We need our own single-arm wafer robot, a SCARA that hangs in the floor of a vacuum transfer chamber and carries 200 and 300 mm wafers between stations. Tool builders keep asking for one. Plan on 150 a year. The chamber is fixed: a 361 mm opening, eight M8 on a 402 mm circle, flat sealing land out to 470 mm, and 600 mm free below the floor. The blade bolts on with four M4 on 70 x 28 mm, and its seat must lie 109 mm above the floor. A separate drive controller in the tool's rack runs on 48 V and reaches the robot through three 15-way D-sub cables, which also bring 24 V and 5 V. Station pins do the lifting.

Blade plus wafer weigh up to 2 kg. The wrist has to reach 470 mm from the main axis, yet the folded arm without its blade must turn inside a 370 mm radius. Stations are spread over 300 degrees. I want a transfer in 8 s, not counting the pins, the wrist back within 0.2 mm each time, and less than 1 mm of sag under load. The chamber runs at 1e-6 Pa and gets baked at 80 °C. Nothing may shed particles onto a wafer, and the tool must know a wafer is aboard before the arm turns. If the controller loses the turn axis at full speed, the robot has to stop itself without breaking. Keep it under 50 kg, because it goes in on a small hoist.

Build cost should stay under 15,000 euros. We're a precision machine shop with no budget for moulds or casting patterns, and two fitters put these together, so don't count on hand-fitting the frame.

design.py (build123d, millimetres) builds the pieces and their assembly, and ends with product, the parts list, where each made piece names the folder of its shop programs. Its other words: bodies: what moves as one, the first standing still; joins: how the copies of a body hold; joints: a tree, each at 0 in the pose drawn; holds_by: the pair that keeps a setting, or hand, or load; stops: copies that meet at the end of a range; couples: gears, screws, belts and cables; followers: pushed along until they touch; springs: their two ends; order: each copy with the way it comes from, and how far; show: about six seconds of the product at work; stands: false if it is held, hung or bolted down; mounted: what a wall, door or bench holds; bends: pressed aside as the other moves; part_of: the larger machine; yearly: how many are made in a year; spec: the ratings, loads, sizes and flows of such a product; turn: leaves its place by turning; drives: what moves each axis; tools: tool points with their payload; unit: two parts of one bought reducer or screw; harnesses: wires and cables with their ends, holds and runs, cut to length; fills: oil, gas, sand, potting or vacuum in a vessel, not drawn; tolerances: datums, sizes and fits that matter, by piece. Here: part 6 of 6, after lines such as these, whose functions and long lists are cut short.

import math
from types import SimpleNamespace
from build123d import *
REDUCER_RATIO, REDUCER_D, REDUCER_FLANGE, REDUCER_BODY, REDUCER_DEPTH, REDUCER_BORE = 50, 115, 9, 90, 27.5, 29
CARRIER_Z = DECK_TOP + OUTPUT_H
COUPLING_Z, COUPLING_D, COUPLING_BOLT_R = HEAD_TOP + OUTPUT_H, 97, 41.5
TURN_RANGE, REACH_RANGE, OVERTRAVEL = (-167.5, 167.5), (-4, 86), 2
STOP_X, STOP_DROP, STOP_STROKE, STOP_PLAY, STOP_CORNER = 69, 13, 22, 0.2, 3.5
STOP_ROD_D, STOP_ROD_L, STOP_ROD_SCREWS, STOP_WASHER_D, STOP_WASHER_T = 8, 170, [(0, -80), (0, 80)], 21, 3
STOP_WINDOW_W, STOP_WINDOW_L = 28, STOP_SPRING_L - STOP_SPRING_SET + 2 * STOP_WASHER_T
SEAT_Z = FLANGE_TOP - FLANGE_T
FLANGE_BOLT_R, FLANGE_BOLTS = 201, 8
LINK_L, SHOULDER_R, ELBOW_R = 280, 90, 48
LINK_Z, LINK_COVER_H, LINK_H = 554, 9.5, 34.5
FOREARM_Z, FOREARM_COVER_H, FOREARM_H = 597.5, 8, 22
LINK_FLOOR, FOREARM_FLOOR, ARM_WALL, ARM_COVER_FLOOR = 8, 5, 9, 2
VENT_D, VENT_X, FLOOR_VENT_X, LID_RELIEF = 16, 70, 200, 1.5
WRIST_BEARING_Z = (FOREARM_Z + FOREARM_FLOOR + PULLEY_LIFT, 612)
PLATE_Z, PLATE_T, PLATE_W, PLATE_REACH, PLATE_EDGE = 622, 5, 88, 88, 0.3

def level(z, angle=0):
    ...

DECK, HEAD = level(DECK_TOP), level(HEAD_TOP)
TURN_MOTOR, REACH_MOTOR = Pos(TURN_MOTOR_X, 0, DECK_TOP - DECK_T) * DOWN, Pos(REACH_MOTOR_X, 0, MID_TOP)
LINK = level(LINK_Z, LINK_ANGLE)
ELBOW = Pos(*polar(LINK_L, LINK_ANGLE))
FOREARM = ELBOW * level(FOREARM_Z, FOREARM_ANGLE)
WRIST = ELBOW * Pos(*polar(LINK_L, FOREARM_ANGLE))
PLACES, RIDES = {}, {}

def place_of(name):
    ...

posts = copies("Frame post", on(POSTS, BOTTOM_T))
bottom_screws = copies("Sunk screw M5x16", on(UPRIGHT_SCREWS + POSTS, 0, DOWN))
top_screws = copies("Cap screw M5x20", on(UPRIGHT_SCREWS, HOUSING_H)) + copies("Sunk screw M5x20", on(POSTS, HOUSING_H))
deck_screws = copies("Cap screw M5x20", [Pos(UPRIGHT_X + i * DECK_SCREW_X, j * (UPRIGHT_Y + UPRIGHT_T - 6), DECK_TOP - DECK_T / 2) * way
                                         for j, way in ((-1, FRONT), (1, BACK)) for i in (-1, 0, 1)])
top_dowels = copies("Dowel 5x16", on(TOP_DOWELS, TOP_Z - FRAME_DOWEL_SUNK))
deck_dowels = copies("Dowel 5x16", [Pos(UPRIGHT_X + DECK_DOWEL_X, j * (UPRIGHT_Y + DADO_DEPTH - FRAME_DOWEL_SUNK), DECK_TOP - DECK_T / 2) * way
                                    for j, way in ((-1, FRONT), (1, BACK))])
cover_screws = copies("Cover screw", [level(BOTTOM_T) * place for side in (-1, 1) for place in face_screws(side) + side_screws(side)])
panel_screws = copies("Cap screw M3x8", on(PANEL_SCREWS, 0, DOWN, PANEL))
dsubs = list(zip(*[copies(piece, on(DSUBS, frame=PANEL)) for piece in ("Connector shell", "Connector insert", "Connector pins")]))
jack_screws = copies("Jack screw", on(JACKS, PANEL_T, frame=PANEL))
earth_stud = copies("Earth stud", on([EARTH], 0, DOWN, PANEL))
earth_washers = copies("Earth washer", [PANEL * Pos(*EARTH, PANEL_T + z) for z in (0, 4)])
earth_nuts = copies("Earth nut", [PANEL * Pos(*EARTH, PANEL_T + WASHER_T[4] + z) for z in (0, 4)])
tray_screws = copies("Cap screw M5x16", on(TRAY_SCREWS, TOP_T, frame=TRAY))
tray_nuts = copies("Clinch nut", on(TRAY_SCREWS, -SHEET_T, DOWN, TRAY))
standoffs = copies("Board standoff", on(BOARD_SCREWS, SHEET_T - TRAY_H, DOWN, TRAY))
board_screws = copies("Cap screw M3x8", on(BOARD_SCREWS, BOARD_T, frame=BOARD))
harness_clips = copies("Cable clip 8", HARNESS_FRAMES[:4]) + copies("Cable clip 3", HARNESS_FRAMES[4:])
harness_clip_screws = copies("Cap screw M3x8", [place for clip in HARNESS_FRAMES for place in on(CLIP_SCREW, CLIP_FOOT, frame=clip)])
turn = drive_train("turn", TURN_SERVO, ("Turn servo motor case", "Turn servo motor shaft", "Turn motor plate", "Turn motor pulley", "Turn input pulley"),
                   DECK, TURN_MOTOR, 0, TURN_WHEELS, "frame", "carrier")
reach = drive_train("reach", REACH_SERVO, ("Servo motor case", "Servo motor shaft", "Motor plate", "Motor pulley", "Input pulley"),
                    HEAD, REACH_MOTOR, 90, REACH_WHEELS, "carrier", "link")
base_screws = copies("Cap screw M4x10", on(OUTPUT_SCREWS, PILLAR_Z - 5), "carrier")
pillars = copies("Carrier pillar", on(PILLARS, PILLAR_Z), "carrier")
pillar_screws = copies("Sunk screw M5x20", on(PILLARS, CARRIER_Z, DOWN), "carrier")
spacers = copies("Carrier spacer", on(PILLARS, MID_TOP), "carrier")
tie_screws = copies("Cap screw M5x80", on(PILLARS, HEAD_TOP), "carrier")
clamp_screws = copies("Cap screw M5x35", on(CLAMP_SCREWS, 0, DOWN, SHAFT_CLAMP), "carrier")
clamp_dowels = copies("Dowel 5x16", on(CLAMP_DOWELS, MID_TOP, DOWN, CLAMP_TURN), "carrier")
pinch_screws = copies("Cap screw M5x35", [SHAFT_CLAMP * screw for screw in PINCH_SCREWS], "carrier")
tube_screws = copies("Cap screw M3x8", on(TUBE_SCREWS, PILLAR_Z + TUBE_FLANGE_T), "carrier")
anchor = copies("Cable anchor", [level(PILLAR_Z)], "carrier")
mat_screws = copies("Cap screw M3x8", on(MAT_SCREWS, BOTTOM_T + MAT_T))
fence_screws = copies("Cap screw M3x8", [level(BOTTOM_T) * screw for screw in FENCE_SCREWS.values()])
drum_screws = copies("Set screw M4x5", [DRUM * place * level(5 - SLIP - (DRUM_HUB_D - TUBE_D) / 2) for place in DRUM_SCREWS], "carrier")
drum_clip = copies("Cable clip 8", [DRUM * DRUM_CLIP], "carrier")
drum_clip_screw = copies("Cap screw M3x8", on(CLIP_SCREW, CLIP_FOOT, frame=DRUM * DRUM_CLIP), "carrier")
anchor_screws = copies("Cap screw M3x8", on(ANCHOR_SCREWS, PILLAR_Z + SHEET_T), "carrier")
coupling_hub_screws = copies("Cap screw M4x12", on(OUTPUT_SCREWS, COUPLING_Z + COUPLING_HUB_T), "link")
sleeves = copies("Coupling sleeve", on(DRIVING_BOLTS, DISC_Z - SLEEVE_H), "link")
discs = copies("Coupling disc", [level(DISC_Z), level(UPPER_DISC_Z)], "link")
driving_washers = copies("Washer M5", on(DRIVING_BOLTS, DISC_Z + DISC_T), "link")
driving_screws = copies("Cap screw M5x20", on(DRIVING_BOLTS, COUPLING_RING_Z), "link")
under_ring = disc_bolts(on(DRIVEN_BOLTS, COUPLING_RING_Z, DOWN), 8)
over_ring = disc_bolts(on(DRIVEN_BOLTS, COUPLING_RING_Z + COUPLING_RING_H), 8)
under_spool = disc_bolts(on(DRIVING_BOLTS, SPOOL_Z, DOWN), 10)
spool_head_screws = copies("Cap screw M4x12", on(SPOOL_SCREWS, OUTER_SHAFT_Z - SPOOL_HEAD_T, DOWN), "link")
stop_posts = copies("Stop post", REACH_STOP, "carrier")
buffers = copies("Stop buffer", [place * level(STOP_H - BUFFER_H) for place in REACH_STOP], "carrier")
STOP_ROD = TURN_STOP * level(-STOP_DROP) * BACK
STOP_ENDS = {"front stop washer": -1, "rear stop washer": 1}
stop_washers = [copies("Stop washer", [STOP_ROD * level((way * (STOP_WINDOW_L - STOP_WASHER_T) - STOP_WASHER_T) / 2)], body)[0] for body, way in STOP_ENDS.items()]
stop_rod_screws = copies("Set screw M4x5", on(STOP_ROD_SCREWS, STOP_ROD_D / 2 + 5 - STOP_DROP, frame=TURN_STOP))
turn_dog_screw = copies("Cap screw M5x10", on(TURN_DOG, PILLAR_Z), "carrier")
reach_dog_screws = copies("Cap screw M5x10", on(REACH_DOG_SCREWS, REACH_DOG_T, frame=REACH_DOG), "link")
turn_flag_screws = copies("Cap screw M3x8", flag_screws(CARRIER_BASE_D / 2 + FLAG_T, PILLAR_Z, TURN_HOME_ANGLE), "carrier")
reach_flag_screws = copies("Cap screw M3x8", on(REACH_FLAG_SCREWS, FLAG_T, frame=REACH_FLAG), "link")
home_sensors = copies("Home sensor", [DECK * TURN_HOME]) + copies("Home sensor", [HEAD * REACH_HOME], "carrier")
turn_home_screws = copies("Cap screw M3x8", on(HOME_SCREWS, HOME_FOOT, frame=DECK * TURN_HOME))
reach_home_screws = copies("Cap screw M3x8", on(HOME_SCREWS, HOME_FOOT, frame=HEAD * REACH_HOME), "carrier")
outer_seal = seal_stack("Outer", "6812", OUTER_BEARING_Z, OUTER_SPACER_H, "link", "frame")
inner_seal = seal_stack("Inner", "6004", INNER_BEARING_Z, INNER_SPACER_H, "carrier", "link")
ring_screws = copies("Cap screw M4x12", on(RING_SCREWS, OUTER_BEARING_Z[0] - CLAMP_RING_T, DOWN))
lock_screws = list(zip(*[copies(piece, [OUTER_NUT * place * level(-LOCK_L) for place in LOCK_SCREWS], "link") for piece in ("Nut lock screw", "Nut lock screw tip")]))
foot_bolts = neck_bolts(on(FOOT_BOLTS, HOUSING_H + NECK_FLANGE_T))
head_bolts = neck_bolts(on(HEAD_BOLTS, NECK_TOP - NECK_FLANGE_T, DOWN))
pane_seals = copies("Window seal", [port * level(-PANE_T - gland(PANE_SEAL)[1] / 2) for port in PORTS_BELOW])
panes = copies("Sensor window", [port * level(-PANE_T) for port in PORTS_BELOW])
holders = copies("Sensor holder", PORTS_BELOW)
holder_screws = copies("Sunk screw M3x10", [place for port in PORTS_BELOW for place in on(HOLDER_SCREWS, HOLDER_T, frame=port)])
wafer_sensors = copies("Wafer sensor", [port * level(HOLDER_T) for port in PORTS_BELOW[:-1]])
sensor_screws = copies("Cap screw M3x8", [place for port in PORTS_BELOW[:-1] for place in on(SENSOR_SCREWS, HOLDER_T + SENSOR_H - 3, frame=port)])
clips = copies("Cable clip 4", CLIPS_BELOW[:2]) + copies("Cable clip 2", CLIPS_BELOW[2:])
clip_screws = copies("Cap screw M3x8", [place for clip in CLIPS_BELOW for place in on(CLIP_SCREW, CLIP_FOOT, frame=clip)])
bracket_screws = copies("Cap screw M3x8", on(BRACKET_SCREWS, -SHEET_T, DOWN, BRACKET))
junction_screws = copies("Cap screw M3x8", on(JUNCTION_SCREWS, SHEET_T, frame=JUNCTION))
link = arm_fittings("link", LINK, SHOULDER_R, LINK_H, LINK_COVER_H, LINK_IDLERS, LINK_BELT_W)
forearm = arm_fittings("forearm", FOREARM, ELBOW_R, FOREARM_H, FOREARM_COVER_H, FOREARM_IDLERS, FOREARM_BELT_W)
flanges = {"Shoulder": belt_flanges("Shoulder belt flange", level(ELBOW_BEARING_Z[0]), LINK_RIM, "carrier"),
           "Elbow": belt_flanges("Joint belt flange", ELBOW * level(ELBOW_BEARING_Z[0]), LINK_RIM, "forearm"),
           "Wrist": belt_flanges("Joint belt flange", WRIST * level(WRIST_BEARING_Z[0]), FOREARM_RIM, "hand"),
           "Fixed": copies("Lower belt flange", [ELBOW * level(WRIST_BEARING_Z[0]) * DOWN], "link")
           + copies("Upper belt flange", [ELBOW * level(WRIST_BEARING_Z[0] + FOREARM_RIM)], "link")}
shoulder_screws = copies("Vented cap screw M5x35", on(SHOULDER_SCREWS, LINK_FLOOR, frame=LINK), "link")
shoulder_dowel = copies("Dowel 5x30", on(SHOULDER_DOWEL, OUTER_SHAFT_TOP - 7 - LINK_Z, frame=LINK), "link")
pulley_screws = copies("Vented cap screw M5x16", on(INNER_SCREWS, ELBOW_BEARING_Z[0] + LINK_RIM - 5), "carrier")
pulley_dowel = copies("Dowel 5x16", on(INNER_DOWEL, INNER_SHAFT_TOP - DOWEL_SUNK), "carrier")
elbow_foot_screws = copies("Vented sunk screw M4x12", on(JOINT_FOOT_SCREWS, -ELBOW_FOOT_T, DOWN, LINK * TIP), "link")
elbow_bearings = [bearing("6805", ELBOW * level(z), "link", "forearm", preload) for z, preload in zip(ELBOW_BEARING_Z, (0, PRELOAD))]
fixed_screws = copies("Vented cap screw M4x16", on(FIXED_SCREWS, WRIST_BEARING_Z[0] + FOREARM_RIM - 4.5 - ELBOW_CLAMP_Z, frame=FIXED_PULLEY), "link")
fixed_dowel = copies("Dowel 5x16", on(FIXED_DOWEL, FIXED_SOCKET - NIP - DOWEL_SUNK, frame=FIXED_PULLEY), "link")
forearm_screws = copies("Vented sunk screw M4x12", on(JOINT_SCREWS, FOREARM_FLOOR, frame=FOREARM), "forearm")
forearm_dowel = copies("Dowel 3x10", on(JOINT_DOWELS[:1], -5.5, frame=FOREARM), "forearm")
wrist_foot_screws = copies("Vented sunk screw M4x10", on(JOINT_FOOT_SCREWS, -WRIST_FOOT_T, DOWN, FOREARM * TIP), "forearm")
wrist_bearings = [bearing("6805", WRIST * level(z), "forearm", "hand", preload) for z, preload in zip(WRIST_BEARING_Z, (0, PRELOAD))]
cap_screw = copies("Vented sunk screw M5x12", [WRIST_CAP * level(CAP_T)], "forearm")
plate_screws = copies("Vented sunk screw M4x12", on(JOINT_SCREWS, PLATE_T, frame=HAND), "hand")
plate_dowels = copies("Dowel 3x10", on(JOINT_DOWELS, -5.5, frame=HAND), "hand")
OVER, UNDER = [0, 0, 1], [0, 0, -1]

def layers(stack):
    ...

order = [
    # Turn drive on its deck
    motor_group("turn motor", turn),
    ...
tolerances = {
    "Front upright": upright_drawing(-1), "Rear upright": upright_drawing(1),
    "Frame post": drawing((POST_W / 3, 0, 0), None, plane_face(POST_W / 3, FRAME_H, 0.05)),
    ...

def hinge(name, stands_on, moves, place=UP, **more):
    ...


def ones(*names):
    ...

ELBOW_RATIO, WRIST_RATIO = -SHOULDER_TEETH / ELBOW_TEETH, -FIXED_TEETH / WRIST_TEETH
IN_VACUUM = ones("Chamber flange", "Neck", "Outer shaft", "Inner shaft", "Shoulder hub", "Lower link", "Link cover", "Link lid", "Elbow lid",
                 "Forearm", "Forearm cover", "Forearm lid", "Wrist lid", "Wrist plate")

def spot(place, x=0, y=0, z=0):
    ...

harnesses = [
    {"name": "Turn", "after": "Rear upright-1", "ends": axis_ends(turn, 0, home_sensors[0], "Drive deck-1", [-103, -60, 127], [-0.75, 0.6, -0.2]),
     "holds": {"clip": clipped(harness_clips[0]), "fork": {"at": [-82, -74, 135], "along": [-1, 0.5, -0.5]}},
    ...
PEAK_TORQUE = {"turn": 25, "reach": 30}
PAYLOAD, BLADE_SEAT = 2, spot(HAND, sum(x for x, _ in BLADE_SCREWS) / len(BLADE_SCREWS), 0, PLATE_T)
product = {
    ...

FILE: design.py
    "bodies": {
        "frame": ones("Bottom plate"),
        "carrier": ones("Carrier base", "Carrier plate", "Carrier head", "Shaft clamp", "Shaft key", "Cable tube", "Turn stop dog", "Turn flag", "Reach belt",
                        "Cable drum", "Inner shaft", "Inner nut", "Shoulder pulley") + RIDES["carrier"],
        "link": ones("Lower link", "Link cover", "Link lid", "Elbow lid", "Shoulder hub", "Outer shaft", "Outer nut", "Drive spool", "Reach stop dog", "Reach flag",
                     "Coupling hub", "Coupling ring", "Wave washer", "Link belt", "Elbow post", "Elbow spacer", "Fixed pulley") + RIDES["link"],
        "forearm": ones("Forearm", "Forearm cover", "Forearm lid", "Wrist lid", "Elbow pulley", "Forearm belt",
                        "Wrist shaft", "Wrist spacer", "Wrist cap") + RIDES["forearm"],
        "hand": ones("Wrist plate", "Wrist pulley") + RIDES["hand"],
        "stop slider": ones("Stop slider"),
        **{idler["body"]: RIDES[idler["body"]] for idler in link["idlers"] + forearm["idlers"]},
        **{body: RIDES[body] for body in ("turn input", "turn rotor", "reach input", "reach rotor", *STOP_ENDS)},
    },
    "joins": [
        ["Rating plate-1", "Front cover-1", "glue"], ["Neck plate-1", "Neck-1", "glue"],
        *[[name, "Board tray-1", "press"] for name in tray_nuts + standoffs],
        *[[buffer, post, "press"] for buffer, post in zip(buffers, stop_posts)],
        *[[a, b, "magnet"] for stack in (outer_seal, inner_seal) for a, b in zip(layers(stack), layers(stack)[1:])],
        *[[dowel, seat, "press"] for dowels, seat in ((shoulder_dowel, "Outer shaft-1"), (pulley_dowel, "Inner shaft-1"), (fixed_dowel, "Elbow post-1"),
                                                      (forearm_dowel, "Elbow pulley-1"), (plate_dowels, "Wrist pulley-1"), (deck_dowels, "Drive deck-1"),
                                                      (top_dowels[:1], "Front upright-1"), (top_dowels[1:], "Rear upright-1"),
                                                      (clamp_dowels, "Carrier plate-1")) for dowel in dowels],
        *[[rings[1], *idler["roller"], "press"] for idler in link["idlers"] + forearm["idlers"] for rings in idler["bearings"]],
        *[[flange, f"{name} pulley-1", "press"] for name, pair in flanges.items() for flange in pair],
        *[join for shell, insert, pins in dsubs for join in ([insert, shell, "crimp"], [pins, insert, "press"])],
        # the O-ring holds in its groove by its stretch, and the plug by a friction latch that lets go by hand
        ["Chamber seal-1", "Chamber flange-1", "press"], ["Junction plug-1", "Junction socket-1", "press"],
    ],
    # the ranges are the controller's, whose limits end a move at speed; the buffers just beyond them stop an axis that overruns at full speed
    "joints": [
        hinge("turn", "frame", "carrier", level(CARRIER_Z), range=TURN_RANGE),
        hinge("reach", "carrier", "link", level(COUPLING_Z), range=REACH_RANGE),
        hinge("elbow", "link", "forearm", ELBOW * level(LINK_Z + LINK_H), range=sorted(ELBOW_RATIO * end for end in REACH_RANGE)),
        hinge("wrist", "forearm", "hand", WRIST * level(WRIST_BEARING_Z[1]), range=sorted(WRIST_RATIO * ELBOW_RATIO * end for end in REACH_RANGE)),
        hinge("turn input", "frame", "turn input", DECK), hinge("turn motor", "frame", "turn rotor", TURN_MOTOR),
        hinge("reach input", "carrier", "reach input", HEAD), hinge("reach motor", "carrier", "reach rotor", REACH_MOTOR),
        *[hinge(idler["body"], body, idler["body"], place_of(*idler["roller"])) for body, arm in (("link", link), ("forearm", forearm)) for idler in arm["idlers"]],
        {"name": "turn stop", "type": "slide", "on": "frame", "moves": "stop slider", "at": spot(STOP_ROD), "axis": [0, 1, 0],
         "range": [-STOP_STROKE, STOP_STROKE], "holds_by": [stop_washers[0], "Stop slider-1"]},
        *[{"name": body, "type": "slide", "on": "frame", "moves": body, "at": spot(STOP_ROD, z=way * STOP_WINDOW_L / 2), "axis": [0, -way, 0], "range": [0, STOP_STROKE]}
          for body, way in STOP_ENDS.items()],
    ],
    "stops": [*[{"joint": "turn stop", "at": way * STOP_STROKE, "between": ["Stop slider-1", "Drive deck-1"]} for way in (-1, 1)],
              *[{"joint": body, "at": 0, "between": [washer, "Drive deck-1"]} for body, washer in zip(STOP_ENDS, stop_washers)]],
    "followers": [{"joint": body, "between": [washer, "Stop slider-1"], "toward": -1} for body, washer in zip(STOP_ENDS, stop_washers)],
    "springs": [{"copy": "Turn stop buffer-1", **{end: [body, spot(STOP_ROD, z=way * (STOP_WINDOW_L / 2 - STOP_WASHER_T))]
                                                  for end, (body, way) in zip(("from", "to"), STOP_ENDS.items())}}],
    "bends": [["Turn stop buffer-1", "Stop slider-1"]],
    "couples": [
        # each of these belts is carried round a pulley that stands still, so that its joint turns against the one before
        {"follows": "elbow", "drive": "reach", "ratio": ELBOW_RATIO, "between": ["Elbow pulley-1", "Shoulder pulley-1"], "belt": "Link belt-1"},
        {"follows": "wrist", "drive": "elbow", "ratio": WRIST_RATIO, "between": ["Wrist pulley-1", "Fixed pulley-1"], "belt": "Forearm belt-1"},
        *[{"follows": idler["body"], "drive": joint, "between": [*idler["roller"], f"{joint.title()} pulley-1"], "belt": belt, "crossed": True}
          for arm, joint, belt in ((link, "elbow", "Link belt-1"), (forearm, "wrist", "Forearm belt-1")) for idler in arm["idlers"]],
        *[couple for axis, train in (("turn", turn), ("reach", reach)) for couple in (
            {"follows": f"{axis} input", "drive": axis, "ratio": -REDUCER_RATIO, "between": [train["reducer"][2], train["reducer"][1]], "unit": True},
            {"follows": f"{axis} motor", "drive": f"{axis} input", "ratio": train["servo"].driven / train["servo"].teeth,
             "between": train["motor pulley"] + train["input pulley"], "belt": f"{axis.title()} belt-1"})],
    ],
    # Each reducer takes about 0.56 N m at its input to turn unloaded. The motors bring 1.72 and 1.15 N m there, which leaves 54 N m for turn and 28 for reach
    # after belts and seals; the peaks are the controller's limits.
    # With the extended blade blocked, the turn peak pulls 340 N in the link belt and 260 N in the forearm belt; 5GT belts of their widths bear
    # about 1100 and 560 N on these pulleys. Folded, the blade has more leverage on the wrist, and the controller's collision sensing has to stop the move
    "drives": [{"joint": "turn", "by": turn["motor"], "rated": 20, "peak": PEAK_TORQUE["turn"], "speed": 130, "brake": False},
               {"joint": "reach", "by": reach["motor"], "rated": 20, "peak": PEAK_TORQUE["reach"], "speed": 90, "brake": False}],
    "tools": [{"on": "Wrist plate-1", "at": BLADE_SEAT, "payload_kg": PAYLOAD}],
    "fills": [{"in": vessel, "of": "magnetic fluid in perfluoropolyether oil", "litres": litres} for vessel, litres in (("Neck-1", 0.0006), ("Outer shaft-1", 0.0002))],
    "stands": False,
    "mounted": ["Chamber flange-1"],
    "part_of": "vacuum transfer chamber",
    "order": order,
    "tolerances": tolerances,
    "harnesses": harnesses,
    "show": [{"move": {"reach": REACH_RANGE[1]}, "seconds": 1.3}, {"move": {"reach": 0}, "seconds": 1.2},
             {"move": {"turn": 120}, "seconds": 1.3}, {"move": {"reach": REACH_RANGE[1]}, "seconds": 1.3},
             {"move": {"reach": 0}, "seconds": 1.2}, {"move": {"turn": 0}, "seconds": 1.3}],
    "spec": {
        "grams": 40000,
        "size": [None, None, PLATE_Z + PLATE_T], "volts": 48, "watts": 300,
        "vacuum": IN_VACUUM, "mbar": 1e-8, "bake_c": 80, "wafer": 300, "range_c": [15, 50],
        "loads": [{"on": "Wrist plate-1", "newtons": 10 * PAYLOAD, "way": UNDER, "at": BLADE_SEAT},
                  *[{"joint": axis, "newton_metres": torque} for axis, torque in PEAK_TORQUE.items()]],
        # the chamber's pump draws the air out of each link's belt room, through its floor, along the tray and through the vent in its cover
        "flows": [{"of": "air", "in": spot(frame, LINK_L / 3, 0, floor + 5), "out": spot(frame, VENT_X, 0, ARM_COVER_FLOOR / 2 - cover_h)}
                  for frame, floor, cover_h in ((LINK, LINK_FLOOR, LINK_COVER_H), (FOREARM, FOREARM_FLOOR, FOREARM_COVER_H))],
        "mates": [["Chamber flange-1", f"PCD {2 * FLANGE_BOLT_R}", [0, 0, SEAT_Z], UNDER], ["Wrist plate-1", "M4"]],
    },
}
